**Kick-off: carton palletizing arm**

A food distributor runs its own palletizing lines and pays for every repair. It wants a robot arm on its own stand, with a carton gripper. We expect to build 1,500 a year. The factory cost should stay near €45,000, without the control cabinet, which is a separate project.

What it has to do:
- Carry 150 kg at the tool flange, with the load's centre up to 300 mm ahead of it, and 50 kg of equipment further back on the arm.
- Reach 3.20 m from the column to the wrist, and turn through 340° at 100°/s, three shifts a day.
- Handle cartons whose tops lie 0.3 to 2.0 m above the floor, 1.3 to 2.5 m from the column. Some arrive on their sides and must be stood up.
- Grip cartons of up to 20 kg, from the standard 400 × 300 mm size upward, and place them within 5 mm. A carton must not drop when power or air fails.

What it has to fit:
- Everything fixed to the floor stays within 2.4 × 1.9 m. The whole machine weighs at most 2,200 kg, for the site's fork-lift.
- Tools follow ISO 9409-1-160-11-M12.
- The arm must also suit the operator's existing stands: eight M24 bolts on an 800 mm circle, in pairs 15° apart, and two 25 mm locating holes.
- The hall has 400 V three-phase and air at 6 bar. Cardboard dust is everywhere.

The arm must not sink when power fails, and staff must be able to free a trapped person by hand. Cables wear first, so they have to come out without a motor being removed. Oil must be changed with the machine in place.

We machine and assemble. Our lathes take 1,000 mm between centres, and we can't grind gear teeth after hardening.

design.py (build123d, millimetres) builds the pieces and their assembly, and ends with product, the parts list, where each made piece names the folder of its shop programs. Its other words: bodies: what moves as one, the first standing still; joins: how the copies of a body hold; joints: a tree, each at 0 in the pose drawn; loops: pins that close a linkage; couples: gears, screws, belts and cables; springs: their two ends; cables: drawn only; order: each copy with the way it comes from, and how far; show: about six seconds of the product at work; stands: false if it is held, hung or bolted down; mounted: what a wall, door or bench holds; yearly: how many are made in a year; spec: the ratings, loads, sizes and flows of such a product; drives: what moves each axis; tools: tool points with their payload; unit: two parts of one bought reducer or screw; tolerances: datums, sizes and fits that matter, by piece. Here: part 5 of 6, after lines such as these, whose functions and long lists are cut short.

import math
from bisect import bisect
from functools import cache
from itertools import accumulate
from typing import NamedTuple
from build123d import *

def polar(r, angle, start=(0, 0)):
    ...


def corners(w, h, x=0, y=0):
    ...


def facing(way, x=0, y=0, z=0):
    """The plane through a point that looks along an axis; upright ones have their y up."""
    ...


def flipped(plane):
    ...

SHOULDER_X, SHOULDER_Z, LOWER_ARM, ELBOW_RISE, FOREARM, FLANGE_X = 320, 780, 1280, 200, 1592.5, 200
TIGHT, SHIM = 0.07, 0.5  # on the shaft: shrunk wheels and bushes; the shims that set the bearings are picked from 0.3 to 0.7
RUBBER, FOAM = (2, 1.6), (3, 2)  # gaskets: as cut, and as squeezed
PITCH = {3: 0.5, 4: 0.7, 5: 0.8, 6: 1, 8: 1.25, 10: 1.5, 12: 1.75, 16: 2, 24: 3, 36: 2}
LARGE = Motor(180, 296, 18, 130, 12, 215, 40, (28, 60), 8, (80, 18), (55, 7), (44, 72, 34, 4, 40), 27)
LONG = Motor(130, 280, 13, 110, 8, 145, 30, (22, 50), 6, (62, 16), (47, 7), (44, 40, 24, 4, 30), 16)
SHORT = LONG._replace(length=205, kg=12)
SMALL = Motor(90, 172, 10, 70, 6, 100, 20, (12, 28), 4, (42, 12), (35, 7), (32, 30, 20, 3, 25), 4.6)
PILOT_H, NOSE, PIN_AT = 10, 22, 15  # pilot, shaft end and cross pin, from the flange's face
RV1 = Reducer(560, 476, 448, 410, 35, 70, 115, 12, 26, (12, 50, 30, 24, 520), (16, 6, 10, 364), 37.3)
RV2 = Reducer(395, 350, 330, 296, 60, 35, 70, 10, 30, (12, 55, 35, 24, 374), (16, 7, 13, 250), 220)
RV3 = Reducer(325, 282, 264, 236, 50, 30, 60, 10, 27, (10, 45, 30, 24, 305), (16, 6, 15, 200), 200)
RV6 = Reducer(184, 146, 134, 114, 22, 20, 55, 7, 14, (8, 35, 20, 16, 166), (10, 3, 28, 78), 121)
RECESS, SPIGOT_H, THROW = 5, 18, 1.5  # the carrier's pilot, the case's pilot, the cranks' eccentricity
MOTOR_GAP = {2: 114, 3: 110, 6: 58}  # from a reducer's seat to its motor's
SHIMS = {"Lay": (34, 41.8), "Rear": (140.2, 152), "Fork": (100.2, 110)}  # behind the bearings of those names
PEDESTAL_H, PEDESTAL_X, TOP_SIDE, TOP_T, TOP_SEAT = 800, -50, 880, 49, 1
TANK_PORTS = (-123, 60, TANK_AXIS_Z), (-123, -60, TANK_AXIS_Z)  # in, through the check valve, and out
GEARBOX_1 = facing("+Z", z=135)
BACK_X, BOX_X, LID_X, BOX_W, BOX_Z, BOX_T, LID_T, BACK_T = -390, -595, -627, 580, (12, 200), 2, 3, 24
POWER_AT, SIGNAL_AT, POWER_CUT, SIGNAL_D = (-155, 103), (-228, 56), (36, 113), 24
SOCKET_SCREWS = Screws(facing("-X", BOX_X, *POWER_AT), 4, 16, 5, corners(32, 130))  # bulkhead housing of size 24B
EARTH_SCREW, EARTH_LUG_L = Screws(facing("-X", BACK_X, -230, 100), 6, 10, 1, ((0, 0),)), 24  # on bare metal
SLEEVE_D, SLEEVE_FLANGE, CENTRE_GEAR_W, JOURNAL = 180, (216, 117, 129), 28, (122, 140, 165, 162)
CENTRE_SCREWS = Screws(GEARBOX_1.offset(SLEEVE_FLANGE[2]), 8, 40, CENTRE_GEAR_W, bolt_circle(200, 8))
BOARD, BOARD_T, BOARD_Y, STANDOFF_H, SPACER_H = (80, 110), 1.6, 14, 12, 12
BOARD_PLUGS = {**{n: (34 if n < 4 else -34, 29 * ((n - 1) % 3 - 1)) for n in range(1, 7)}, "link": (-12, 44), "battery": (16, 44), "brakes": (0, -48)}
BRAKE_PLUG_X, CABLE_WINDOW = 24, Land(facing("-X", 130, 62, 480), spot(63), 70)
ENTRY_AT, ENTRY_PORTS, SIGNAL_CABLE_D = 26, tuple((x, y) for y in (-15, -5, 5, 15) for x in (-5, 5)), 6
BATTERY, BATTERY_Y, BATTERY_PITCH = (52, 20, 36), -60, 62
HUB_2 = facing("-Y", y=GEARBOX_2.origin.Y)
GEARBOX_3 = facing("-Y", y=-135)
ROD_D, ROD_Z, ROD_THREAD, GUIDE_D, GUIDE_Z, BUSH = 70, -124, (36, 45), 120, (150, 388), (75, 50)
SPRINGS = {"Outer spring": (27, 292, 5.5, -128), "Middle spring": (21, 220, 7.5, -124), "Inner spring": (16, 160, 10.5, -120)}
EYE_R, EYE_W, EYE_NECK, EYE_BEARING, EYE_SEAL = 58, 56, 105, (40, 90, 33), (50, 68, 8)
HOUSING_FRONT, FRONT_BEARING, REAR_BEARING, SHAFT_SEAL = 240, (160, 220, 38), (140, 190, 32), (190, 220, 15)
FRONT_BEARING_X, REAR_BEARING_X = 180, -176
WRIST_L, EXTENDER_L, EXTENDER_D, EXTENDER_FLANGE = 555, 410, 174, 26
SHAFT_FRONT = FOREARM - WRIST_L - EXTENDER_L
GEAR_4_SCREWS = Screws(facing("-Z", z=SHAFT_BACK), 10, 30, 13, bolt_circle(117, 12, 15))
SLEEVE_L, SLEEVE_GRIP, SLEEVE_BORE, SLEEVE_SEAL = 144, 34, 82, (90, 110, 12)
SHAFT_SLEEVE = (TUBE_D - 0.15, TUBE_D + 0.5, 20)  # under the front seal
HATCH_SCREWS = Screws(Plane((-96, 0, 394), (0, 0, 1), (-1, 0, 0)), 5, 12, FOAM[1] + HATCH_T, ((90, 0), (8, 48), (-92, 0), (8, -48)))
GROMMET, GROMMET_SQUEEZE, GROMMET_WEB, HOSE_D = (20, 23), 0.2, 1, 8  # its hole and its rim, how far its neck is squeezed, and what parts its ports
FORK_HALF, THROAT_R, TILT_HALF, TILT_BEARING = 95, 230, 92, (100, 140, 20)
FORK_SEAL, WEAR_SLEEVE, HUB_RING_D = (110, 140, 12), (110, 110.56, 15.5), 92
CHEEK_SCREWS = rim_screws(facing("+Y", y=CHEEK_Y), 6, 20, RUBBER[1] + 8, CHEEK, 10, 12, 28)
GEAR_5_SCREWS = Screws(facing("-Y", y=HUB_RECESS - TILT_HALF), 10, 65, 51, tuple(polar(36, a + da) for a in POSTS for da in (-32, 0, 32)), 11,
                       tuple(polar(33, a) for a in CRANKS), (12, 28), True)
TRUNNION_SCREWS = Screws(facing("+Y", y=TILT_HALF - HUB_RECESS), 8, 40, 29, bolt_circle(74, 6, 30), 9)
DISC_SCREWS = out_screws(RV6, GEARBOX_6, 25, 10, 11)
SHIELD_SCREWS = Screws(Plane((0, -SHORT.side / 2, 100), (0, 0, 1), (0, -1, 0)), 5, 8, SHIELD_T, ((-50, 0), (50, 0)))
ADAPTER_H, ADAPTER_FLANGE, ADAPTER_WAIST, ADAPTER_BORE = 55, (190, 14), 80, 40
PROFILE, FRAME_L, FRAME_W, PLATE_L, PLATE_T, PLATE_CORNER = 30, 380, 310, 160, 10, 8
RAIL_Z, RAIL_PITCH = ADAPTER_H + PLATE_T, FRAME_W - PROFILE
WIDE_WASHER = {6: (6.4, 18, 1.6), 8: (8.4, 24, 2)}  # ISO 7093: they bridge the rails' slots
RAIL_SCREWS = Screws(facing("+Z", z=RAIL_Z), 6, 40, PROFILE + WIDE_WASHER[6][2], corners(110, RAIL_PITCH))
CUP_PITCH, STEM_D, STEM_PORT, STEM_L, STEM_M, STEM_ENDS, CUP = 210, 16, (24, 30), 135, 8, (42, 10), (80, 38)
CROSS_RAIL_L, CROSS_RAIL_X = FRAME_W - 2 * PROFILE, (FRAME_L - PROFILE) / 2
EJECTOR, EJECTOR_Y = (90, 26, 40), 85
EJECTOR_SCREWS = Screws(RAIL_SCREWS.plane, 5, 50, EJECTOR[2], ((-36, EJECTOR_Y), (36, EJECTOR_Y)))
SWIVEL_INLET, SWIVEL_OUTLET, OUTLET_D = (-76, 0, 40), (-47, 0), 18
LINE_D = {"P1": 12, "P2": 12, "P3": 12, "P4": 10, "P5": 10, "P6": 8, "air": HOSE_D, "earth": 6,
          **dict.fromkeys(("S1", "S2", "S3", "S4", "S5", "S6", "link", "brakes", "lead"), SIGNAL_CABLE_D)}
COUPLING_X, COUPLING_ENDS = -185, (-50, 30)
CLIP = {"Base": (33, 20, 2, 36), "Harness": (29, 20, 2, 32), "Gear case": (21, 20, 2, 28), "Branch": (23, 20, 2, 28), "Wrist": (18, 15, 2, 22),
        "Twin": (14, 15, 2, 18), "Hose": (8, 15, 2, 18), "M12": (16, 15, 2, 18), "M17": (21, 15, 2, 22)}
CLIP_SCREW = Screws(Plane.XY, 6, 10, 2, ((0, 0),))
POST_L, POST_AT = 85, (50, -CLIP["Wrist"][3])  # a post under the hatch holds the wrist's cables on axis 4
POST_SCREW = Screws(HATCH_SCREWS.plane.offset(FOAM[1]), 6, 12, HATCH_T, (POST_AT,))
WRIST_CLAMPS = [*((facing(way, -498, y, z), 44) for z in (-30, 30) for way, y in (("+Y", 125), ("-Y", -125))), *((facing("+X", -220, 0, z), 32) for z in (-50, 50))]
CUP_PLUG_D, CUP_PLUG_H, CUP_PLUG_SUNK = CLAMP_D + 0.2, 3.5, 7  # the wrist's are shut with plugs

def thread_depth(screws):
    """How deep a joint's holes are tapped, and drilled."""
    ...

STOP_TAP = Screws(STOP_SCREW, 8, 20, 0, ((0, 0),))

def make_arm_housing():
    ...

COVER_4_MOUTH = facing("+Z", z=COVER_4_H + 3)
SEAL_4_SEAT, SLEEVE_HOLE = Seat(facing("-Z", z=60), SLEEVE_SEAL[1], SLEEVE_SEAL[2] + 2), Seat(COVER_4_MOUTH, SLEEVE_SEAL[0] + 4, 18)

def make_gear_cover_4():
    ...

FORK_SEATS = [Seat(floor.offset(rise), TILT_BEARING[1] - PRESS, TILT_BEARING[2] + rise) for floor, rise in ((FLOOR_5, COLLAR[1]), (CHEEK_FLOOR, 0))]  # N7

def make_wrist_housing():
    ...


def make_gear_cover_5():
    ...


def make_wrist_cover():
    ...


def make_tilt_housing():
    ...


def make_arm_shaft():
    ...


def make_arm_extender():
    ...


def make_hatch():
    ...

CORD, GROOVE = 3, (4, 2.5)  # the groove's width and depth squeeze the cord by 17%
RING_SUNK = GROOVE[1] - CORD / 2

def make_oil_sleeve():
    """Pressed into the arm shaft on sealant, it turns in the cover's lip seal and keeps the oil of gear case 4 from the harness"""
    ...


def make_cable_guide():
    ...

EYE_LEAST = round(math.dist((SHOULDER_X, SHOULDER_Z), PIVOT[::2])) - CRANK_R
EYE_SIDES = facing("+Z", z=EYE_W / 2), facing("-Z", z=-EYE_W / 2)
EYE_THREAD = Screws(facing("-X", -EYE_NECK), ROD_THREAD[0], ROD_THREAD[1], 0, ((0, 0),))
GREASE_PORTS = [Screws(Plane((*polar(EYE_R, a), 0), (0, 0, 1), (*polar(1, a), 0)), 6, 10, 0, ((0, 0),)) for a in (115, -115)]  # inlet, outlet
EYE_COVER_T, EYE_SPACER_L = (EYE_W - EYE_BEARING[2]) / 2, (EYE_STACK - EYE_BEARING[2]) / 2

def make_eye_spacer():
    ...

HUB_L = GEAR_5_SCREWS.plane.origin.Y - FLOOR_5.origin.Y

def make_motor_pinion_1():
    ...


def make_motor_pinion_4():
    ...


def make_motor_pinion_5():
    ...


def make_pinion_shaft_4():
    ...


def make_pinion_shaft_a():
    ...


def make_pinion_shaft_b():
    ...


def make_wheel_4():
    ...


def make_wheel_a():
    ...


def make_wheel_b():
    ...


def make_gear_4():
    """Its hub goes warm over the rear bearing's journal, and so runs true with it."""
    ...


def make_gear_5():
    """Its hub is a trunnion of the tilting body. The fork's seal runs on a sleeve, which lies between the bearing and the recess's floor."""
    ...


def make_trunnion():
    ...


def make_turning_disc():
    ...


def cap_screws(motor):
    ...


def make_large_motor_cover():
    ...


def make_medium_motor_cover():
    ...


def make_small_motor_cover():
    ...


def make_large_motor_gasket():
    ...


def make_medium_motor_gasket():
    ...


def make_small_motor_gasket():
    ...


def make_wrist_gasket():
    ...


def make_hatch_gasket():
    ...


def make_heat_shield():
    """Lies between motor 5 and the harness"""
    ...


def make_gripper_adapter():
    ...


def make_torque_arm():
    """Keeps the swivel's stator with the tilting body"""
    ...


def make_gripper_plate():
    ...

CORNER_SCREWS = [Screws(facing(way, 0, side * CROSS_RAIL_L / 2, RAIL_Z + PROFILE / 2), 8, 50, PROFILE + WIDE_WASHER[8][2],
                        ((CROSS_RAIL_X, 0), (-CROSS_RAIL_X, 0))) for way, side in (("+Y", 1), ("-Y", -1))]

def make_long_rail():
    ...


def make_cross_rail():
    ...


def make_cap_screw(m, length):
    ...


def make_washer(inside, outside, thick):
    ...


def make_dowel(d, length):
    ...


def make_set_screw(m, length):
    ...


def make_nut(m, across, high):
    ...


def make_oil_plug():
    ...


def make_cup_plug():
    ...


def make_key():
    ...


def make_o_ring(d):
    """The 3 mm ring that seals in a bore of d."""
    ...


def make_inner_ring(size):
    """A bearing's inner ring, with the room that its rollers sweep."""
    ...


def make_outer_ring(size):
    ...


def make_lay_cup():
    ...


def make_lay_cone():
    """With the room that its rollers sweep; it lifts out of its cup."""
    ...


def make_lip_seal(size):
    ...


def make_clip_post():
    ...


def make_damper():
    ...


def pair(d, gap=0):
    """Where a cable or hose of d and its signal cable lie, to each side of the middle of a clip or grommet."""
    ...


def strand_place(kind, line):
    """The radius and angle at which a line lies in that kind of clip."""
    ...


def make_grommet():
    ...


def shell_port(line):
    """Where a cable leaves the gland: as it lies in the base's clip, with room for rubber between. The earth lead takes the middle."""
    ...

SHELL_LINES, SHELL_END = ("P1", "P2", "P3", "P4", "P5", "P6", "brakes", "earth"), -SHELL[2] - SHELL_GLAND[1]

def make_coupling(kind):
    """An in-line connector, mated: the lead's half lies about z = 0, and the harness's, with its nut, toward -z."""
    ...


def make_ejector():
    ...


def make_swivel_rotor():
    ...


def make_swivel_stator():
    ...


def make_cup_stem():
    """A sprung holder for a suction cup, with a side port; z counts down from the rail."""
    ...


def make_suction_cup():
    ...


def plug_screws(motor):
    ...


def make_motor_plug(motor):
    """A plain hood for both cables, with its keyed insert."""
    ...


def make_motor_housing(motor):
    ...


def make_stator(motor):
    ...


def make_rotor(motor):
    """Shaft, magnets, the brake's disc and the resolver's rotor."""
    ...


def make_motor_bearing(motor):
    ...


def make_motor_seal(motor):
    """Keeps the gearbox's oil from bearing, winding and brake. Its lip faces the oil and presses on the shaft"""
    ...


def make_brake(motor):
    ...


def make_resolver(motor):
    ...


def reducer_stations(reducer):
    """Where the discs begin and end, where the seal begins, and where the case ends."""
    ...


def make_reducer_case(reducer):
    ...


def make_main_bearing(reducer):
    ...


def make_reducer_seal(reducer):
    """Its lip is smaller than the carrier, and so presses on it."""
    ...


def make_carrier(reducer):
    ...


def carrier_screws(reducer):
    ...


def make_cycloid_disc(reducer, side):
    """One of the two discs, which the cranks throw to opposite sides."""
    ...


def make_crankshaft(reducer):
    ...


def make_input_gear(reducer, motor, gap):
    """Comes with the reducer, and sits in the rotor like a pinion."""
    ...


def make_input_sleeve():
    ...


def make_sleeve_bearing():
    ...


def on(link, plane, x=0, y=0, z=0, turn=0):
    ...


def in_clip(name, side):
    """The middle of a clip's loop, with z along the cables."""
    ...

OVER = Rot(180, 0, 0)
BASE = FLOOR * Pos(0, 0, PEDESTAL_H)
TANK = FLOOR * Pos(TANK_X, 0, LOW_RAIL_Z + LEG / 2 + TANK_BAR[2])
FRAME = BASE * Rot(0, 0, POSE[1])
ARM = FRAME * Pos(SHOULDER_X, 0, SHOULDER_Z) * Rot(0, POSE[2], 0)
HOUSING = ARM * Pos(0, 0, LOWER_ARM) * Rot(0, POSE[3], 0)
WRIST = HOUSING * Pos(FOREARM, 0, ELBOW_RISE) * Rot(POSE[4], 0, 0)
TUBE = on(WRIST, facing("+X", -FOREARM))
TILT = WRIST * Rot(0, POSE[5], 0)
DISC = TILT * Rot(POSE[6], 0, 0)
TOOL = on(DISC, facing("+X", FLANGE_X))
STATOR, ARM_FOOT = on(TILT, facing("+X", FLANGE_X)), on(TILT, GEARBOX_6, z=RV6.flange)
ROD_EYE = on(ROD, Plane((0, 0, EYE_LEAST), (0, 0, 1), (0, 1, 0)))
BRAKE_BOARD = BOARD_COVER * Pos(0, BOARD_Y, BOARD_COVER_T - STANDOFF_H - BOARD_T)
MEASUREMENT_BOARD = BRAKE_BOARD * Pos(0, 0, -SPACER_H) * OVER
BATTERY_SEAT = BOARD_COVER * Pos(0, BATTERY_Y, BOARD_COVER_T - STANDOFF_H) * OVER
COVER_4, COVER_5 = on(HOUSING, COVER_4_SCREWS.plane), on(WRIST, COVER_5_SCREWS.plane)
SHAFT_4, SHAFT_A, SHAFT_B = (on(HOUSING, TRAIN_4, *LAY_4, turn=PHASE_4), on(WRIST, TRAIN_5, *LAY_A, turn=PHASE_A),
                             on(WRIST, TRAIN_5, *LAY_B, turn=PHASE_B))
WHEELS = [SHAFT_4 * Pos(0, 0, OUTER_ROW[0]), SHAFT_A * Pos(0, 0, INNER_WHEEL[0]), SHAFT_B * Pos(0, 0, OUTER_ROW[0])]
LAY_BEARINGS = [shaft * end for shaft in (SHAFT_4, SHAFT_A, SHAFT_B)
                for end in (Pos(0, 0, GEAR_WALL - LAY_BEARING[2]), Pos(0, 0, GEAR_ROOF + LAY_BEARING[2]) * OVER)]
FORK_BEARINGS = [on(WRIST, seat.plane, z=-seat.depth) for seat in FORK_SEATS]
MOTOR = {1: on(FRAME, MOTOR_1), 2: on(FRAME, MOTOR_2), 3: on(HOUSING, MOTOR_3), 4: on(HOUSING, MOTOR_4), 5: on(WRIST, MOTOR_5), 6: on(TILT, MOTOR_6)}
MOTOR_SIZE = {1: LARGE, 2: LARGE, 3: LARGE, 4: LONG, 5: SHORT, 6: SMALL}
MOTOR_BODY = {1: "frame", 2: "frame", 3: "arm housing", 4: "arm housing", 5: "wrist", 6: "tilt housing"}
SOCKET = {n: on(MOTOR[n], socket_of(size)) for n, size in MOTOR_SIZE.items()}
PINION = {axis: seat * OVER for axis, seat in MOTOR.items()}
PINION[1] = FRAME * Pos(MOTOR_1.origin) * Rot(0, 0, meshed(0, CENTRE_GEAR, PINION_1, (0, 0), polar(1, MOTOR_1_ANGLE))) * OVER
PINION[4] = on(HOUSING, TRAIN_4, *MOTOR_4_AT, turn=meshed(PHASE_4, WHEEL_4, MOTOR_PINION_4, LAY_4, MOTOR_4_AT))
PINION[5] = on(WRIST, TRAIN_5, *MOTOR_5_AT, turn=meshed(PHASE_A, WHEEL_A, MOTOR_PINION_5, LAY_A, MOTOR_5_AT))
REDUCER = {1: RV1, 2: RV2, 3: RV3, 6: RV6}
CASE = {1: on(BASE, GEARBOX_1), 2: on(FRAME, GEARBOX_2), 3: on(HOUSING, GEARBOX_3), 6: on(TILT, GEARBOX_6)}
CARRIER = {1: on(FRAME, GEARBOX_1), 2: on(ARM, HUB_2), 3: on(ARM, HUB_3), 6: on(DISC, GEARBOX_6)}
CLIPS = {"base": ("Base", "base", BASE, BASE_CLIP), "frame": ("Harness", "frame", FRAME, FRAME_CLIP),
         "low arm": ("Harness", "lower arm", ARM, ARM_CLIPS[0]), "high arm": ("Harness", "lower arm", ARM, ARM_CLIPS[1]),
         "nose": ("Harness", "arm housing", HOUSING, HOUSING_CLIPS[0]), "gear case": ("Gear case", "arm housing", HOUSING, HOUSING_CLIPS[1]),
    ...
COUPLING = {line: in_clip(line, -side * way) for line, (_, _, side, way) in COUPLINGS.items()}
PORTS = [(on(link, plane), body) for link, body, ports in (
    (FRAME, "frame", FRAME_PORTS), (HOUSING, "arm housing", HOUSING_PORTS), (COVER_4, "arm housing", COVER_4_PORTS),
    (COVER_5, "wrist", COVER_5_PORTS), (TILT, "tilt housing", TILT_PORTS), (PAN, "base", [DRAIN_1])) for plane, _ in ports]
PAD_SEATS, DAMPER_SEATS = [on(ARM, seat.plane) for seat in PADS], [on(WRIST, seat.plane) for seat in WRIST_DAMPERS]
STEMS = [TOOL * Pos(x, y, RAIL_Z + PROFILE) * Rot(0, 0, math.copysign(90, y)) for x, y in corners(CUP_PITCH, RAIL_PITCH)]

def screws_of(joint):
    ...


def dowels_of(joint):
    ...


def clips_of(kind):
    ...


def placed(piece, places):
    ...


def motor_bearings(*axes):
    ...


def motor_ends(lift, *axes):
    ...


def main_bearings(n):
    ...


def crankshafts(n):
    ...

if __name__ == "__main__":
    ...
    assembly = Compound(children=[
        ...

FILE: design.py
        ROD_EYE * Pos(0, 0, (EYE_BEARING[2] + EYE_COVER_T) / 2) * make_o_ring(EYE_BEARING[1]),  # Eye O-ring-1
        *placed(make_lip_seal(EYE_SEAL), [on(ROD_EYE, side, z=-EYE_SEAL[2] - 1) for side in EYE_SIDES]),  # Eye seal
        *[on(ROD_EYE, port.plane) * make_set_screw(port.m, port.length) for port in GREASE_PORTS],  # Grease screw
        *placed(make_eye_spacer(), [on(ROD_EYE, side, z=-EYE_COVER_T) for side in EYE_SIDES]),  # Eye spacer

        HOUSING * make_arm_housing(),  # Arm housing-1
        COVER_4 * make_gear_cover_4(),  # Gear cover 4-1
        on(COVER_4, SEAL_4_SEAT.plane, z=-1) * OVER * make_lip_seal(SLEEVE_SEAL),  # Sleeve seal-1
        on(COVER_4, COVER_4_MOUTH) * make_cable_guide(),  # Cable guide-1
        TUBE * make_arm_shaft(),  # Arm shaft-1
        on(TUBE, GEAR_4_SCREWS.plane) * make_oil_sleeve(),  # Oil sleeve-1
        TUBE * Pos(0, 0, HOUSING_FRONT - SHAFT_SLEEVE[2]) * make_washer(*SHAFT_SLEEVE),  # Shaft sleeve-1
        TUBE * Pos(0, 0, FRONT_BEARING_X) * make_outer_ring(FRONT_BEARING),  # Front bearing outer-1
        TUBE * Pos(0, 0, FRONT_BEARING_X) * make_inner_ring(FRONT_BEARING),  # Front bearing inner-1
        TUBE * Pos(0, 0, REAR_BEARING_X) * make_outer_ring(REAR_BEARING),  # Rear bearing outer-1
        TUBE * Pos(0, 0, REAR_BEARING_X) * make_inner_ring(REAR_BEARING),  # Rear bearing inner-1
        TUBE * Pos(0, 0, HOUSING_FRONT - SHAFT_SEAL[2] - 1) * make_lip_seal(SHAFT_SEAL),  # Shaft seal-1
        TUBE * Pos(0, 0, REAR_BEARING_X - SHIM) * make_washer(*SHIMS["Rear"], SHIM),  # Rear shim-1
        on(TUBE, GEAR_4_SCREWS.plane) * make_gear_4(),  # Gear 4-1
        on(TUBE, HATCH_SCREWS.plane) * make_hatch_gasket(),  # Hatch gasket-1
        on(TUBE, POST_SCREW.plane) * make_hatch(),  # Hatch-1
        on(TUBE, POST_SCREW.plane) * make_grommet(),  # Grommet-1
        on(TUBE, POST_SCREW.plane, *POST_AT, -POST_L) * make_clip_post(),  # Clip post-1
        TUBE * Pos(0, 0, SHAFT_FRONT) * make_arm_extender(),  # Arm extender-1

        WRIST * make_wrist_housing(),  # Wrist housing-1
        *placed(make_cup_plug(), [on(WRIST, mouth, z=-CUP_PLUG_SUNK) for mouth, _ in WRIST_CLAMPS]),  # Cup plug
        COVER_5 * make_gear_cover_5(),  # Gear cover 5-1
        on(WRIST, CHEEK_SCREWS.plane) * make_wrist_gasket(),  # Wrist gasket-1
        on(WRIST, CHEEK_SCREWS.plane, z=RUBBER[1]) * make_wrist_cover(),  # Wrist cover-1
        *placed(make_damper(), DAMPER_SEATS),  # Damper
        on(MOTOR[5], SHIELD_SCREWS.plane) * make_heat_shield(),  # Heat shield-1
        TILT * make_tilt_housing(),  # Tilt housing-1
        *placed(make_outer_ring(TILT_BEARING), FORK_BEARINGS),  # Fork bearing outer
        *placed(make_inner_ring(TILT_BEARING), FORK_BEARINGS),  # Fork bearing inner
        on(TILT, GEAR_5_SCREWS.plane) * make_gear_5(),  # Gear 5-1
        on(TILT, GEAR_5_SCREWS.plane, z=RING_SUNK) * make_o_ring(HUB_RING_D),  # Hub O-ring-1
        on(TILT, GEAR_5_SCREWS.plane, z=HUB_L + 0.5) * make_washer(*WEAR_SLEEVE),  # Wear sleeve-1
        on(WRIST, FORK_SEATS[0].plane) * OVER * make_lip_seal(FORK_SEAL),  # Fork seal-1
        on(TILT, TRUNNION_SCREWS.plane, z=HUB_L) * make_washer(*SHIMS["Fork"], SHIM),  # Fork shim-1
        on(TILT, TRUNNION_SCREWS.plane) * make_trunnion(),  # Trunnion-1
        on(DISC, DISC_SCREWS.plane) * make_turning_disc(),  # Turning disc-1

        SHAFT_4 * make_pinion_shaft_4(),  # Pinion shaft 4-1
        SHAFT_A * make_pinion_shaft_a(),  # Pinion shaft A-1
        SHAFT_B * make_pinion_shaft_b(),  # Pinion shaft B-1
        WHEELS[0] * make_wheel_4(),  # Wheel 4-1
        WHEELS[1] * make_wheel_a(),  # Wheel A-1
        WHEELS[2] * make_wheel_b(),  # Wheel B-1
        *placed(make_key(), WHEELS),  # Key
        *placed(make_lay_cup(), LAY_BEARINGS),  # Lay bearing outer
        *placed(make_lay_cone(), LAY_BEARINGS),  # Lay bearing inner
        *placed(make_washer(*SHIMS["Lay"], SHIM), [place * Pos(0, 0, -SHIM) for place in LAY_BEARINGS[1::2]]),  # Lay shim
        PINION[1] * make_motor_pinion_1(),  # Motor pinion 1-1
        PINION[4] * make_motor_pinion_4(),  # Motor pinion 4-1
        PINION[5] * make_motor_pinion_5(),  # Motor pinion 5-1

        *placed(make_motor_housing(LARGE), [MOTOR[n] for n in (1, 2, 3)]),  # Large motor housing
        *placed(make_stator(LARGE), [MOTOR[n] for n in (1, 2, 3)]),  # Large stator
        *placed(make_brake(LARGE), [MOTOR[n] for n in (1, 2, 3)]),  # Large brake
        *placed(make_resolver(LARGE), [MOTOR[n] for n in (1, 2, 3)]),  # Large resolver
        *placed(make_rotor(LARGE), [PINION[n] * OVER for n in (1, 2, 3)]),  # Large rotor
        *placed(make_motor_bearing(LARGE), motor_bearings(1, 2, 3)),  # Large motor bearing
        *placed(make_motor_seal(LARGE), [MOTOR[n] for n in (1, 2, 3)]),  # Large motor seal
        *placed(make_o_ring(LARGE.pilot), [MOTOR[n] * Pos(0, 0, -PILOT_H / 2) for n in (1, 2, 3)]),  # Large O-ring
        *placed(make_dowel(LARGE.pin, LARGE.shaft - 2), [on(PINION[n], facing("+X", 1 - LARGE.shaft / 2, 0, PIN_AT)) for n in (1, 2, 3)]),  # Large cross pin
        MOTOR[4] * make_motor_housing(LONG),  # Long motor housing-1
        MOTOR[4] * make_stator(LONG),  # Long stator-1
        MOTOR[4] * make_brake(LONG),  # Long brake-1
        MOTOR[4] * make_resolver(LONG),  # Long resolver-1
        PINION[4] * OVER * make_rotor(LONG),  # Long rotor-1
        *placed(make_motor_bearing(LONG), motor_bearings(4)),  # Long motor bearing
        MOTOR[4] * make_motor_seal(LONG),  # Long motor seal-1
        MOTOR[4] * Pos(0, 0, -PILOT_H / 2) * make_o_ring(LONG.pilot),  # Long O-ring-1
        on(PINION[4], facing("+X", 1 - LONG.shaft / 2, 0, PIN_AT)) * make_dowel(LONG.pin, LONG.shaft - 2),  # Long cross pin-1
        MOTOR[5] * make_motor_housing(SHORT),  # Short motor housing-1
        MOTOR[5] * make_stator(SHORT),  # Short stator-1
        MOTOR[5] * make_brake(SHORT),  # Short brake-1
        MOTOR[5] * make_resolver(SHORT),  # Short resolver-1
        PINION[5] * OVER * make_rotor(SHORT),  # Short rotor-1
        *placed(make_motor_bearing(SHORT), motor_bearings(5)),  # Short motor bearing
        MOTOR[5] * make_motor_seal(SHORT),  # Short motor seal-1
        MOTOR[5] * Pos(0, 0, -PILOT_H / 2) * make_o_ring(SHORT.pilot),  # Short O-ring-1
        on(PINION[5], facing("+X", 1 - SHORT.shaft / 2, 0, PIN_AT)) * make_dowel(SHORT.pin, SHORT.shaft - 2),  # Short cross pin-1
        MOTOR[6] * make_motor_housing(SMALL),  # Small motor housing-1
        MOTOR[6] * make_stator(SMALL),  # Small stator-1
        MOTOR[6] * make_brake(SMALL),  # Small brake-1
        MOTOR[6] * make_resolver(SMALL),  # Small resolver-1
        PINION[6] * OVER * make_rotor(SMALL),  # Small rotor-1
        *placed(make_motor_bearing(SMALL), motor_bearings(6)),  # Small motor bearing
        MOTOR[6] * make_motor_seal(SMALL),  # Small motor seal-1
        MOTOR[6] * Pos(0, 0, -PILOT_H / 2) * make_o_ring(SMALL.pilot),  # Small O-ring-1
        on(PINION[6], facing("+X", 1 - SMALL.shaft / 2, 0, PIN_AT)) * make_dowel(SMALL.pin, SMALL.shaft - 2),  # Small cross pin-1

        CASE[1] * make_reducer_case(RV1),  # Reducer case 1-1
        *placed(make_main_bearing(RV1), main_bearings(1)),  # Main bearing 1
        CASE[1] * Pos(0, 0, reducer_stations(RV1)[2]) * make_reducer_seal(RV1),  # Reducer seal 1-1

        CASE[1] * Pos(0, 0, -SPIGOT_H / 2) * make_o_ring(RV1.spigot),  # Reducer O-ring 1-1
        CARRIER[1] * make_carrier(RV1),  # Carrier 1-1
        CARRIER[1] * make_cycloid_disc(RV1, 1),  # First cycloid disc 1-1
        CARRIER[1] * make_cycloid_disc(RV1, -1),  # Second cycloid disc 1-1
        *placed(make_crankshaft(RV1), crankshafts(1)),  # Crankshaft 1
        CARRIER[1] * make_input_sleeve(),  # Input gear 1-1
        CARRIER[1] * make_sleeve_bearing(),  # Input bearing-1
        CASE[2] * make_reducer_case(RV2),  # Reducer case 2-1
        *placed(make_main_bearing(RV2), main_bearings(2)),  # Main bearing 2
        CASE[2] * Pos(0, 0, reducer_stations(RV2)[2]) * make_reducer_seal(RV2),  # Reducer seal 2-1
        CASE[2] * Pos(0, 0, -SPIGOT_H / 2) * make_o_ring(RV2.spigot),  # Reducer O-ring 2-1
        CARRIER[2] * make_carrier(RV2),  # Carrier 2-1
        CARRIER[2] * make_cycloid_disc(RV2, 1),  # First cycloid disc 2-1
        CARRIER[2] * make_cycloid_disc(RV2, -1),  # Second cycloid disc 2-1
        *placed(make_crankshaft(RV2), crankshafts(2)),  # Crankshaft 2
        PINION[2] * make_input_gear(RV2, LARGE, MOTOR_GAP[2]),  # Input gear 2-1
        CASE[3] * make_reducer_case(RV3),  # Reducer case 3-1
        *placed(make_main_bearing(RV3), main_bearings(3)),  # Main bearing 3
        CASE[3] * Pos(0, 0, reducer_stations(RV3)[2]) * make_reducer_seal(RV3),  # Reducer seal 3-1
        CASE[3] * Pos(0, 0, -SPIGOT_H / 2) * make_o_ring(RV3.spigot),  # Reducer O-ring 3-1
        CARRIER[3] * make_carrier(RV3),  # Carrier 3-1
        CARRIER[3] * make_cycloid_disc(RV3, 1),  # First cycloid disc 3-1
        CARRIER[3] * make_cycloid_disc(RV3, -1),  # Second cycloid disc 3-1
        *placed(make_crankshaft(RV3), crankshafts(3)),  # Crankshaft 3
        PINION[3] * make_input_gear(RV3, LARGE, MOTOR_GAP[3]),  # Input gear 3-1
        CASE[6] * make_reducer_case(RV6),  # Reducer case 6-1
        *placed(make_main_bearing(RV6), main_bearings(6)),  # Main bearing 6
        CASE[6] * Pos(0, 0, reducer_stations(RV6)[2]) * make_reducer_seal(RV6),  # Reducer seal 6-1
        CASE[6] * Pos(0, 0, -SPIGOT_H / 2) * make_o_ring(RV6.spigot),  # Reducer O-ring 6-1
        CARRIER[6] * make_carrier(RV6),  # Carrier 6-1
        CARRIER[6] * make_cycloid_disc(RV6, 1),  # First cycloid disc 6-1
        CARRIER[6] * make_cycloid_disc(RV6, -1),  # Second cycloid disc 6-1
        *placed(make_crankshaft(RV6), crankshafts(6)),  # Crankshaft 6
        PINION[6] * make_input_gear(RV6, SMALL, MOTOR_GAP[6]),  # Input gear 6-1

        *placed(make_large_motor_gasket(), motor_ends(0, 1, 2, 3)),  # Large motor gasket
        *placed(make_medium_motor_gasket(), motor_ends(0, 4, 5)),  # Medium motor gasket
        *placed(make_small_motor_gasket(), motor_ends(0, 6)),  # Small motor gasket
        *placed(make_large_motor_cover(), motor_ends(RUBBER[1], 1, 2, 3)),  # Large motor cover
        *placed(make_medium_motor_cover(), motor_ends(RUBBER[1], 4, 5)),  # Medium motor cover
        *placed(make_small_motor_cover(), motor_ends(RUBBER[1], 6)),  # Small motor cover
        *placed(make_motor_plug(LARGE), [SOCKET[n] for n in (1, 2, 3)]),  # Large motor plug
        *placed(make_motor_plug(LONG), [SOCKET[n] for n in (4, 5)]),  # Medium motor plug
        SOCKET[6] * make_motor_plug(SMALL),  # Small motor plug-1
        *placed(make_oil_plug(), [place for place, _ in PORTS]),  # Oil plug
        *clips_of("Base"),  # Base clip
        *clips_of("Harness"),  # Harness clip
        *clips_of("Gear case"),  # Gear case clip
        *clips_of("Branch"),  # Branch clip
        *clips_of("Wrist"),  # Wrist clip
        *clips_of("Twin"),  # Twin clip
        *clips_of("Hose"),  # Hose clip
        *clips_of("M12"),  # M12 clip
        *clips_of("M17"),  # M17 clip
        COUPLING["P5"] * make_coupling("M17"),  # Power connector 5-1
        COUPLING["P6"] * make_coupling("M12"),  # Power connector 6-1
        *placed(make_coupling("M12"), [COUPLING["S5"], COUPLING["S6"]]),  # Signal connector
        *placed(make_cap_screw(CLIP_SCREW.m, CLIP_SCREW.length), [on(link, seat, z=CLIP_SCREW.grip) for *_, link, seat in CLIPS.values()]),  # Clip screw

        TOOL * make_gripper_adapter(),  # Gripper adapter-1
        TOOL * make_swivel_rotor(),  # Swivel rotor-1
        STATOR * make_swivel_stator(),  # Swivel stator-1
        ARM_FOOT * make_torque_arm(),  # Torque arm-1
        TOOL * Pos(0, 0, ADAPTER_H) * make_gripper_plate(),  # Gripper plate-1
        *placed(make_long_rail(), [TOOL * Pos(0, s * RAIL_PITCH / 2, RAIL_Z + PROFILE / 2) for s in (1, -1)]),  # Long rail
        *placed(make_cross_rail(), [TOOL * Pos(s * CROSS_RAIL_X, 0, RAIL_Z + PROFILE / 2) * Rot(0, 0, 90) for s in (1, -1)]),  # Cross rail
        *placed(make_cup_stem(), STEMS),  # Cup stem
        *placed(make_nut(STEM_M, 13, 6.8), [stem * Pos(0, 0, -PROFILE - WIDE_WASHER[STEM_M][2]) * OVER for stem in STEMS]),  # Stem nut
        *placed(make_washer(*WIDE_WASHER[STEM_M]), [stem * Pos(0, 0, -PROFILE) * OVER for stem in STEMS]),  # Stem washer
        *placed(make_washer(*WIDE_WASHER[6]), [on(TOOL, RAIL_SCREWS.plane, *p, PROFILE) for p in RAIL_SCREWS.points]),  # Rail washer
        *placed(make_washer(*WIDE_WASHER[8]), [on(TOOL, s.plane, *p, PROFILE) for s in CORNER_SCREWS for p in s.points]),  # Corner washer
        *placed(make_suction_cup(), [stem * Pos(0, 0, STEM_L) for stem in STEMS]),  # Suction cup
        on(TOOL, EJECTOR_SCREWS.plane) * make_ejector(),  # Ejector-1

        *screws_of("Air tank"),  # Air tank screw
        *screws_of("Gearbox 1"),  # Gearbox 1 screw
        *screws_of("Oil pan"),  # Oil pan screw
        *screws_of("Left box"),  # Left box screw
        *screws_of("Right box"),  # Right box screw
        *screws_of("Socket"),  # Socket screw
        *screws_of("Rear cover"),  # Rear cover screw
        *screws_of("Lip"),  # Lip screw
        *screws_of("Earth"),  # Earth screw
        *screws_of("Centre gear"),  # Centre gear screw
        *screws_of("Frame"),  # Frame screw
        *screws_of("Cable tube"),  # Cable tube screw
        *screws_of("Gearbox 2"),  # Gearbox 2 screw
        *screws_of("Left pivot"),  # Left pivot screw
        *screws_of("Right pivot"),  # Right pivot screw
        *screws_of("Board cover"),  # Board cover screw
        *screws_of("Board"),  # Board screw
        *screws_of("Battery"),  # Battery screw
        *screws_of("Shoulder"),  # Shoulder screw
        *screws_of("Elbow"),  # Elbow screw
        *screws_of("Eye shaft"),  # Eye shaft screw
        *screws_of("Low blanking"),  # Low blanking screw
        *screws_of("High blanking"),  # High blanking screw
        *screws_of("End plate"),  # End plate screw
        *screws_of("Rear cap"),  # Rear cap screw
        *screws_of("Rod guide"),  # Rod guide screw
        *screws_of("Piston"),  # Piston screw
        *screws_of("Gearbox 3"),  # Gearbox 3 screw
        *screws_of("Gear cover 4"),  # Gear cover 4 screw
        *screws_of("Cable guide"),  # Cable guide screw
        *screws_of("Gear 4"),  # Gear 4 screw
        *screws_of("Hatch"),  # Hatch screw
        *screws_of("Extender"),  # Extender screw
        *screws_of("Wrist"),  # Wrist screw
        *screws_of("Gear cover 5"),  # Gear cover 5 screw
        *screws_of("Wrist cover"),  # Wrist cover screw
        *screws_of("Heat shield"),  # Heat shield screw
        *screws_of("Post"),  # Post screw
        *screws_of("Gear 5"),  # Gear 5 screw
        *screws_of("Trunnion"),  # Trunnion screw
        *screws_of("Gearbox 6"),  # Gearbox 6 screw
        *screws_of("Torque arm"),  # Torque arm screw
        *screws_of("Disc"),  # Disc screw
        *screws_of("Adapter"),  # Adapter screw
        *screws_of("Gripper plate"),  # Gripper plate screw
        *screws_of("Swivel"),  # Swivel screw
        *screws_of("Rail"),  # Rail screw
        *screws_of("Left corner"),  # Left corner screw
        *screws_of("Right corner"),  # Right corner screw
        *screws_of("Ejector"),  # Ejector screw
        *screws_of("Motor 1"),  # Motor 1 screw
        *screws_of("Motor 2"),  # Motor 2 screw
        *screws_of("Motor 3"),  # Motor 3 screw
        *screws_of("Motor 4"),  # Motor 4 screw
        *screws_of("Motor 5"),  # Motor 5 screw
        *screws_of("Motor 6"),  # Motor 6 screw
        *screws_of("Cover 1"),  # Cover 1 screw
        *screws_of("Cover 2"),  # Cover 2 screw
        *screws_of("Cover 3"),  # Cover 3 screw
        *screws_of("Cover 4"),  # Cover 4 screw
        *screws_of("Cover 5"),  # Cover 5 screw
        *screws_of("Cover 6"),  # Cover 6 screw
        *screws_of("Plug 1"),  # Plug 1 screw
        *screws_of("Plug 2"),  # Plug 2 screw
        *screws_of("Plug 3"),  # Plug 3 screw
        *screws_of("Plug 4"),  # Plug 4 screw
        *screws_of("Plug 5"),  # Plug 5 screw
        *screws_of("Plug 6"),  # Plug 6 screw
        *screws_of("Pad 1"),  # Pad 1 screw
        *screws_of("Pad 2"),  # Pad 2 screw
        *screws_of("Pad 3"),  # Pad 3 screw
        *screws_of("Pad 4"),  # Pad 4 screw
        *dowels_of("Oil pan"),  # Oil pan dowel
        *dowels_of("Frame"),  # Frame dowel
        *dowels_of("Shoulder"),  # Shoulder dowel
        *dowels_of("Elbow"),  # Elbow dowel
        *dowels_of("Gear cover 4"),  # Gear cover 4 dowel
        *dowels_of("Extender"),  # Extender dowel
        *dowels_of("Wrist"),  # Wrist dowel
        *dowels_of("Gear cover 5"),  # Gear cover 5 dowel
        *dowels_of("Gear 5"),  # Gear 5 dowel
        *dowels_of("Disc"),  # Disc dowel
        *dowels_of("Adapter"),  # Adapter dowel
    ])


# ---- The harness

UP, DOWN, LEFT, RIGHT, AHEAD, BEHIND = (0, 0, 1), (0, 0, -1), (0, 1, 0), (0, -1, 0), (1, 0, 0), (-1, 0, 0)


def point(place, *p):
    return [round(v, 3) for v in (place * Pos(*p)).position]


def way(place, *d):
    return [round(v, 8) for v in ((place * Pos(*(d or UP))).position - place.position).normalized()]


def via(body, place, *stations):
    """Points that a cable passes on a body, each with its heading."""
    return [[body, point(place, *at), way(place, *heading)] for at, heading in stations]


def through_clip(name, side=-1):
    return via(CLIPS[name][1], in_clip(name, side), ((0, 0, 0), UP))


def beside(route, across, r, angle=0):
    """The route of one strand of a bundle, which keeps its place in it without twisting."""
    across, along, strand = Vector(across), Vector(route[0][2]), []
    for body, at, heading in route:
        before, along = along, Vector(heading)
        across -= (before + along) * (across.dot(along) / (1 + before.dot(along)))
        a, b = polar(r, angle)
        strand.append([body, [round(v, 1) for v in Vector(at) + across * a + along.cross(across) * b], heading])
    return strand


def cable(d, *routes, finish="black rubber"):
    return {"d": d, "finish": finish, "through": sum(routes, [])}


# The trunk, in lengths from one branch to the next. It is clamped on both sides of each axis that twists it.
TRUNK = [
    via("base", BASE, ((-475, -172, 70), (10, -1, -2))),
    via("base", in_clip("base", -1), ((0, 0, -8), UP), ((0, 0, 0), UP), ((0, 0, 15), UP))
    + via("base", BASE, ((-335, -15, 52), (10, 2, -1)), ((-95, 0, 30), AHEAD), ((0, 0, 125), UP)) + via("frame", FRAME, ((0, 0, 325), UP)),
    via("frame", FRAME, ((20, -52, 418), (3, -8, 2))),
    through_clip("frame") + via("frame", FRAME, ((215, -325, 490), (4, -3, 9)))
    + via("lower arm", ARM, ((5, -265, 0), (3, 4, 8)), ((66, -212, 152), (4, 0, 9)), ((96, -222, 270), (1, -2, 10)))
    + through_clip("low arm") + through_clip("high arm") + via("lower arm", ARM, ((25, -266, 1110), UP), ((25, -295, 1230), (0, -1, 2)))
    + via("arm housing", HOUSING, ((90, -362, 85), (8, -1, 6)), ((228, -270, 135), (2, 10, -2)), ((230, -130, 64), (0, 9, -4)))
    + through_clip("nose") + via("arm housing", HOUSING, ((222, 130, 42), LEFT)),
    via("arm housing", HOUSING, ((205, 275, 45), (-3, 10, 0)), ((90, 345, 52), BEHIND), ((-85, 320, 35), (-8, -6, -2)))
    + through_clip("gear case")
    + via("arm housing", HOUSING, ((-335, 70, 35), (-7, -5, 6)), ((-385, 18, 135), (0, -4, 9)), ((-315, 0, ELBOW_RISE), AHEAD))
    + via("wrist", TUBE, ((0, 0, 300), UP)),
    through_clip("tube", 1) + via("wrist", WRIST, ((-WRIST_L, 0, 10), AHEAD), ((-470, 0, 58), (1, 0, 1)), ((-385, 5, 88), (10, 1, 0))),
]
TRUNK_CLIPS = ("Base", "Base", "Harness", "Harness", "Gear case", "Wrist")  # how each length is packed
# Where each motor's pair of cables leaves the trunk, its way from there, and its heading as it enters the plug
BRANCH = {
    1: (2, via("frame", FRAME, ((-20, 205, 500), (-3, 3, 9))), AHEAD),
    2: (2, via("frame", FRAME, ((30, 175, 470), (0, 3, 9)), ((45, 240, 660), (1, 6, 8)), ((105, 345, 765), (8, 4, 4))), DOWN),
    3: (4, via("arm housing", HOUSING, ((195, 225, 12), (-6, 8, -3))), DOWN),
    4: (4, via("arm housing", HOUSING, ((190, 220, 78), (-7, 7, 2))), BEHIND),
    5: (6, via("wrist", WRIST, ((-268, 112, -66), (-7, -6, 0))), LEFT),
    6: (6, through_clip("cheek") + via("wrist", WRIST, ((0, 142, 72), AHEAD), ((46, 152, 26), (-1, 0, -4)))
        + via("tilt housing", TILT, ((4, 98, 0), RIGHT), ((-40, 55, 0), BEHIND)), AHEAD),
}
# The harness's own way to the couplings of motors 5 and 6
FEED = {5: via("wrist", WRIST, ((-305, 70, 78), (4, 9, -2)), ((-235, 152, 25), (9, 1, -4)), ((-135, 153, 22), AHEAD), ((-95, 141, -14), DOWN)),
        6: via("wrist", WRIST, ((-315, 45, 88), (5, 8, -2)), ((-275, 108, 56), (5, 7, -5)))}
BLUE = "#1f4fc0 plastic"


def strand(line, first, last):
    """A line's way along those lengths of the trunk."""
    ends = [0, *accumulate(map(len, TRUNK))]
    return [station for k in range(first, last) for station in beside(sum(TRUNK, []), UP, *strand_place(TRUNK_CLIPS[k], line))[ends[k]:ends[k + 1]]]


def from_socket(line):
    """From the back of the power socket's insert, and out through its shell's gland."""
    x, y = shell_port(line)
    return via("base", on(BASE, SOCKET_SCREWS.plane, z=-BOX_T), ((x, y, BOX_T - 14), DOWN), ((x, y, SHELL_END), DOWN))


def motor_cables(n, start, first, signal=False):
    """A motor's power or signal cable, by that length of the trunk to its plug; in the wrist, one on each side of the coupling."""
    (last, route, entry), (length, width, high, *_), line = BRANCH[n], MOTOR_SIZE[n].plug, f"{'PS'[signal]}{n}"
    d, aside = LINE_D[line], pair(LINE_D[f"P{n}"])[signal]
    end = via(MOTOR_BODY[n], SOCKET[n], ((-entry[0] * length / 2, -entry[1] * width / 2, (1 - entry[2]) * high / 2), entry))
    branch = beside((route + end)[::-1], way(SOCKET[n], *(AHEAD if entry is LEFT else LEFT)), aside)[::-1]
    if n in FEED:
        plug, lead = (via("wrist", COUPLING[line], ((0, 0, z), UP)) for z in COUPLING_ENDS)
        return [cable(d, start, strand(line, first, last), beside(FEED[n][::-1], way(WRIST, *(BEHIND if n == 5 else (-1, 0, -1))), aside)[::-1], plug),
                cable(d, lead, branch)]
    held = beside(through_clip("branch"), way(FRAME, *AHEAD), (n - 1.5) * (CLIP["Branch"][0] - d)) if n < 3 and not signal else []
    return [cable(d, start, strand(line, first, last), held, branch)]


# From the hatch to the swivel, the air hose and the ejector's lead run side by side. One bight, clipped at both ends, crosses axis 5 on its centre line
TOOL_LINE = (via("wrist", on(TUBE, POST_SCREW.plane), ((0, 0, 0), UP)) + via("wrist", WRIST, ((-1120, -155, 0), AHEAD), ((-900, -150, 12), AHEAD))
             + through_clip("flange") + via("wrist", WRIST, ((-420, -216, 8), AHEAD)) + through_clip("cover")
             + via("wrist", WRIST, ((0, -275, 0), (1, -4, 0))) + via("tilt housing", TILT, ((90, -330, 0), AHEAD), ((235, -190, 0), (1, 6, 0)))
             + through_clip("swivel") + via("tilt housing", STATOR, (SWIVEL_INLET, AHEAD)))


def tool_line(signal):
    in_grommet, beyond = (beside(TOOL_LINE, way(on(TUBE, POST_SCREW.plane), *LEFT), pair(HOSE_D, gap)[signal]) for gap in (GROMMET_WEB, 0))
    return in_grommet[:1] + beyond[1:]


def gripper_line(signal):
    """From the swivel's rotor, through the plate, to the ejector."""
    x, y, z = SWIVEL_OUTLET[0], pair(HOSE_D, 1)[signal], RAIL_Z + (30, 18)[signal]
    return via("turning disc", TOOL, ((x, y, ADAPTER_H), UP), ((x, y, RAIL_Z), UP), ((-86, 46, z + 10), (-1, 4, 0)), ((-EJECTOR[0] / 2, EJECTOR_Y, z), AHEAD))


def board_plug(name, heading):
    return via("frame", MEASUREMENT_BOARD, ((*BOARD_PLUGS[name], BOARD_T + 3), heading))


def board_window(k, heading):
    """The k-th cable's place in the window of the boards' pocket."""
    return via("frame", on(FRAME, CABLE_WINDOW.plane), ((*ENTRY_PORTS[k], ENTRY_AT), heading))


cables = [
    *[each for n in BRANCH for each in motor_cables(n, from_socket(f"P{n}"), 0)],
    *[each for n in BRANCH for each in motor_cables(
        n, board_plug(n, UP) + board_window(n + 1, UP) + (n > 2) * via("frame", FRAME, ((42, -25, 440 + 7 * n), (3, -9, -2))), 3, signal=True)],
    cable(SIGNAL_CABLE_D, via("base", BASE, ((BOX_X + 14, SIGNAL_AT[0], SIGNAL_AT[1] + 4), AHEAD)), strand("link", 1, 2),
          board_window(0, DOWN), board_plug("link", DOWN)),
    cable(SIGNAL_CABLE_D, from_socket("brakes"), strand("brakes", 0, 2), board_window(1, DOWN),
          via("frame", BRAKE_BOARD, ((56, 0, -20), UP), ((BRAKE_PLUG_X, 0, BOARD_T + 3), BEHIND))),
    cable(5, via("frame", BRAKE_BOARD, ((-BRAKE_PLUG_X, 0, BOARD_T + 3), BEHIND), ((-56, 5, -22), DOWN), ((-30, 35, -56), (3, 2, 0))), board_plug("brakes", DOWN)),
    cable(3, via("frame", BATTERY_SEAT, ((0, 0, BATTERY[2]), UP), ((8, -13, BATTERY[2] + 15), (1, -2, 0))), board_plug("battery", DOWN)),
    # Air comes up from the floor, passes the tank in the stand, leaves the arm by the hatch, and goes through the swivel to the ejector, which has a hose to each cup.
    cable(HOSE_D, via("base", BASE, ((-1000, 20, HOSE_D / 2 - PEDESTAL_H), AHEAD), ((-680, -20, -500), UP)),
          via("base", TANK, (TANK_PORTS[0], AHEAD)), finish=BLUE),
    cable(HOSE_D, via("base", TANK, (TANK_PORTS[1], BEHIND)), via("base", BASE, ((-610, -70, -180), UP)),
          through_clip("box"), via("base", BASE, ((BOX_X + 35, -80, 120), (8, -3, 2)), ((-465, -170, 100), (8, -1, -3))), strand("air", 1, 5), tool_line(False), finish=BLUE),
    cable(SIGNAL_CABLE_D, via("base", BASE, ((BOX_X + 14, SIGNAL_AT[0], SIGNAL_AT[1] - 4), AHEAD)), strand("lead", 1, 5), tool_line(True)),
    cable(HOSE_D, gripper_line(False), finish=BLUE), cable(SIGNAL_CABLE_D, gripper_line(True)),
    *[cable(6, via("turning disc", TOOL, ((math.copysign(26 if y > 0 else 10, x), EJECTOR_Y - EJECTOR[1] / 2, RAIL_Z + 25), RIGHT),
                   *[((0.62 * x, 30, RAIL_Z + 45), (x, 0, 30))] * (y > 0)),
            via("turning disc", stem, ((-STEM_PORT[0], 0, STEM_PORT[1]), AHEAD)), finish=BLUE)
      for stem, (x, y) in zip(STEMS, corners(CUP_PITCH, RAIL_PITCH))],
    # Protective earth, 10 mm2, from the power socket to the base; each motor has its own core in its power cable
    cable(LINE_D["earth"], from_socket("earth"), via("base", BASE, ((BACK_X - 50, -160, 104), (8, 0, 1))),
          via("base", on(BASE, EARTH_SCREW.plane), ((-EARTH_LUG_L, 0, 3.2), AHEAD)), finish="#7ab51d plastic"),
    # The floor cables from the cabinet
    cable(28, via("base", BASE, ((-1000, -40, 14 - PEDESTAL_H), AHEAD), ((-670, -100, -480), (0, -1, 8)), ((BOX_X - 50, POWER_AT[0], POWER_AT[1] - 47), UP)),
          finish="grey plastic"),
    cable(10, via("base", BASE, ((-1000, -80, 5 - PEDESTAL_H), AHEAD), ((-720, -150, -480), (0, -1, 6)), ((-710, SIGNAL_AT[0], -20), UP),
                  ((BOX_X - 52, *SIGNAL_AT), AHEAD)), finish="grey plastic"),
]

# ---- The product

WHITE, GREY, RED = "#c9cacb paint", "#8f9192 paint", "#7d3a38 paint"
IRON, ALLOY, GEAR_STEEL, SHAFT_STEEL, MILD = "ductile iron", "aluminium A356", "case-hardening steel 16MnCr5", "alloy steel 42CrMo4", "mild steel S235"
MADE = {
    (MILD, GREY): ["Foot plate", "Pedestal leg", "Pedestal rail", "Gusset", "Pedestal plate", "Tank bar"],
    (MILD, RED): ["Tie beam", "Inner beam", "Cross beam", "Side beam"],
    (IRON, WHITE): ["Base", "Frame", "Lower arm", "Balancer barrel", "Rod guide", "Rod eye", "Arm housing", "Arm shaft", "Arm extender",
                    "Wrist housing", "Tilt housing"],
    (IRON, "cast iron"): ["Piston"],
    (ALLOY, WHITE): ["Gear cover 4", "Gear cover 5", "Wrist cover"],
    ("aluminium A380", WHITE): ["Large motor cover", "Medium motor cover", "Small motor cover", "Rear cap"],
    ("steel DC01", WHITE): ["Rear cover", "Hatch"],
    ("steel DC01", GREY): ["Connector box", "Box floor", "Box strap", "Board cover"],
    (MILD, WHITE): ["End plate", "Torque arm"],
    ("structural steel S355", WHITE): ["Stop pin"],
    (MILD, "zinc steel"): ["Eye cover"],
    ("aluminium 5052-H32", "aluminium"): ["Heat shield"],
    (GEAR_STEEL, "steel"): ["Centre gear", "Gear 4", "Gear 5", "Wheel 4", "Wheel A", "Wheel B", "Pinion shaft 4", "Pinion shaft A",
                            "Pinion shaft B", "Motor pinion 1", "Motor pinion 4", "Motor pinion 5"],
    (SHAFT_STEEL, "steel"): ["Locating pin", "Eye shaft", "Eye spacer", "Trunnion", "Turning disc", "Oil sleeve"],
    (SHAFT_STEEL, WHITE): ["Pivot shaft"],  # all 42CrMo4 bar comes quenched and tempered
    (SHAFT_STEEL, "chrome"): ["Piston rod"],
    ("spring steel", "blackened steel"): list(SPRINGS),
    ("aluminium 6061-T6", "aluminium"): ["Gripper adapter", "Gripper plate", "Cable tube", "Oil pan"],
    ("aluminium 6063-T6", "aluminium"): ["Long rail", "Cross rail"],
    ("PA6", "#a9a58c plastic"): ["Cable guide"],
    ("rubber NBR", "black rubber"): ["Large motor gasket", "Medium motor gasket", "Small motor gasket", "Wrist gasket"],
    ("foam", "black rubber"): ["Board gasket", "Hatch gasket"],
    ("FR4", "green plastic"): ["Measurement board", "Brake release board"],
}
MOTOR_NAME = {LARGE: ("Large", "AC servo motor 400 V 5.5 kW 38 Nm with 24 V brake, resolver, thermistor and shaft seal, flange 180"),
              LONG: ("Long", "AC servo motor 400 V 3.6 kW 25 Nm with 24 V brake, resolver, thermistor and shaft seal, flange 130"),
              SHORT: ("Short", "AC servo motor 400 V 3 kW 15 Nm with 24 V brake, resolver, thermistor and shaft seal, flange 130"),
              SMALL: ("Small", "AC servo motor 400 V 1.8 kW 6 Nm with 24 V brake, resolver, thermistor and shaft seal, flange 90")}
REDUCER_NAME = {1: "hollow cycloidal reducer, RV-500C class, 37.3:1", 2: "cycloidal reducer, RV-700N class, 220:1",
                3: "cycloidal reducer, RV-500N class, 200:1", 6: "cycloidal reducer, RV-60N class, 121:1"}
SWIVEL_NAME = "through-bore rotary union with slip ring, bore 80, one air passage 10 bar and six rings of 24 V 2 A"
# case, main bearing, carrier, cycloid disc, crankshaft, input gear
REDUCER_GRAMS = {1: (44000, 4200, 50000, 22000, 1600, 2800), 2: (16200, 3900, 44200, 12200, 2660, 390),
                 3: (10300, 2330, 26000, 5300, 1370, 360), 6: (2650, 350, 3150, 900, 170, 40)}
# Rated and peak N m: the motor's standstill torque, and 2.6 times that, through the gearing at 85% a reducer and 98% a spur stage,
# or what the reducer (axes 2, 3 and 6) or the last pinion's teeth (the peaks of 4 and 5) bear, if that is less.
# The balancer takes up to 9,000 N m off axis 2. It leaves it 5,800 with the load on the flange, and 6,570 with the load 300 mm out and
# 50 kg on the arm. Axis 3 then holds 4,900 to 5,340 with the arm level; its rating is for the mean of a cycle.
TORQUE = {1: (3750, 9800), 2: (7000, 17500), 3: (4900, 12250), 4: (1160, 2200), 5: (1350, 2200), 6: (600, 1500)}
LINKS = ["base", "frame", "lower arm", "arm housing", "wrist", "tilt housing", "turning disc"]
AXES = {1: on(FRAME, GEARBOX_1), 2: on(ARM, flipped(HUB_2)), 3: on(HOUSING, flipped(GEARBOX_3)), 4: TUBE, 5: on(TILT, facing("+Y")), 6: CARRIER[6]}


def copies(name, count, first=1):
    return [f"{name}-{k}" for k in range(first, first + count)]


def ones(*names):
    return [f"{name}-1" for name in names]


def thread(male, m, start, end, pitch=None):
    return {"male": male, "d": m, "pitch": pitch or PITCH[m], "from": list(start), "to": list(end)}


def tapped(screws, depth=None, pitch=None):
    return [thread(False, screws.m, *(screws.plane.from_local_coords((x, y, z)) for z in (0, -(depth or thread_depth(screws)[0]))), pitch)
            for x, y in screws.points]


def bought(name, finish="steel", material="steel", grams=None, threads=None):
    entry = {"bought": name, "finish": finish, "material": material, "grams": grams and round(grams), "threads": threads}
    return {key: value for key, value in entry.items() if value}


def rubber(name, threads=None):
    return bought(name, "black rubber", "rubber NBR", threads=threads)


def urethane(name, threads=None):
    return bought(f"polyurethane {name}, 92 Shore A", "black rubber", "TPU", threads=threads)


def o_ring(d):
    return {"bought": f"ORING {d - 5}x{CORD}"}


def bearing(piece, kind, size, grams, outer=1 / 2):
    """outer: the outer ring's share of the mass."""
    return {f"{piece} {part}": bought(f"{kind}, {size[0]} x {size[1]} x {size[2]}", grams=round(share * grams, 1))
            for part, share in (("outer", outer), ("inner", 1 - outer))}


def motor_pieces(size):
    (name, unit), g = MOTOR_NAME[size], size.kg * 1000
    threads = tapped(cap_screws(size)) + tapped(plug_screws(size)) + (tapped(SHIELD_SCREWS, 9) if size is SHORT else [])
    return {f"{name} motor housing": bought(unit, WHITE, "aluminium", 0.24 * g, threads), f"{name} stator": bought(unit, "copper", grams=0.38 * g),
            f"{name} rotor": bought(unit, grams=0.24 * g), f"{name} brake": bought(unit, "blackened steel", grams=0.09 * g),
            f"{name} resolver": bought(unit, "brass", grams=0.01 * g), f"{name} motor bearing": bought(unit, grams=0.02 * g),
            f"{name} motor seal": rubber(unit), f"{name} O-ring": o_ring(size.pilot), f"{name} cross pin": {"bought": f"ISO2338 {size.pin}x{size.shaft - 2}"}}


def reducer_pieces(n):
    unit, (case, ring_grams, carrier, disc, crank, gear) = REDUCER_NAME[n], REDUCER_GRAMS[n]
    sleeve = tapped(CENTRE_SCREWS.on(facing("+Z", z=SLEEVE_FLANGE[2])), SLEEVE_FLANGE[2] - SLEEVE_FLANGE[1])
    return {f"Reducer case {n}": bought(unit, WHITE, grams=case), f"Main bearing {n}": bought(unit, grams=ring_grams),
            f"Reducer seal {n}": rubber(unit), f"Reducer O-ring {n}": o_ring(REDUCER[n].spigot),
            f"Carrier {n}": bought(unit, "blackened steel", grams=carrier, threads=n > 1 and tapped(carrier_screws(REDUCER[n]))),
            f"First cycloid disc {n}": bought(unit, grams=disc), f"Second cycloid disc {n}": bought(unit, grams=disc),
            f"Crankshaft {n}": bought(unit, grams=crank), f"Input gear {n}": bought(unit, grams=gear, threads=n == 1 and sleeve)}


def motor_copies(n):
    """A motor's fixed parts, then its rotor, pinion, cross pin, O-ring, gasket, cover and plug."""
    name, k = MOTOR_NAME[MOTOR_SIZE[n]][0], n if n < 4 else 1
    fixed = [f"{name} {part}-{k}" for part in ("motor housing", "stator", "brake", "resolver", "motor seal")] + copies(f"{name} motor bearing", 2, 2 * k - 1)
    pinion = f"Motor pinion {n}-1" if n in (1, 4, 5) else f"Input gear {n}-1"
    lid = [f"Medium motor {part}-{n - 3}" if n in (4, 5) else f"{name} motor {part}-{k}" for part in ("gasket", "cover", "plug")]
    return fixed, f"{name} rotor-{k}", pinion, f"{name} cross pin-{k}", f"{name} O-ring-{k}", *lid


def clip_copies(name):
    """A clip and its screw."""
    kinds = [kind for kind, *_ in CLIPS.values()][:list(CLIPS).index(name) + 1]
    return f"{kinds[-1]} clip-{kinds.count(kinds[-1])}", f"Clip screw-{len(kinds)}"


def case_copies(n):
    return ones(f"Reducer case {n}", f"Reducer seal {n}") + copies(f"Main bearing {n}", 2)


def carrier_copies(n):
    return ones(f"Carrier {n}", f"First cycloid disc {n}", f"Second cycloid disc {n}") + copies(f"Crankshaft {n}", 3)


pieces = {name: {"folder": name.lower().replace(" ", "_"), "material": material, "finish": finish}
          for (material, finish), names in MADE.items() for name in names}
pieces["Piston rod"]["threads"] = [thread(True, ROD_THREAD[0], (0, 0, EYE_LEAST - EYE_NECK + 5), (0, 0, EYE_LEAST - EYE_NECK + ROD_THREAD[1]))]
pieces["Rod eye"]["threads"] = tapped(EYE_THREAD)
pieces |= {
    "Base bolt": {"bought": "ISO4017 M24x100"}, "Base washer": {"bought": "ISO7089 M24"}, "Stop pin screw": {"bought": f"ISO4026 M{STOP_TAP.m}x{STOP_TAP.length}"},
    "Lip nut": {"bought": "CLINCH M6"}, "Standoff": {"bought": f"STANDOFF M3x{STANDOFF_H}"},
    "Clip screw": {"bought": "ISO4762 M6x10"}, "Stem nut": {"bought": f"ISO4032 M{STEM_M}"},
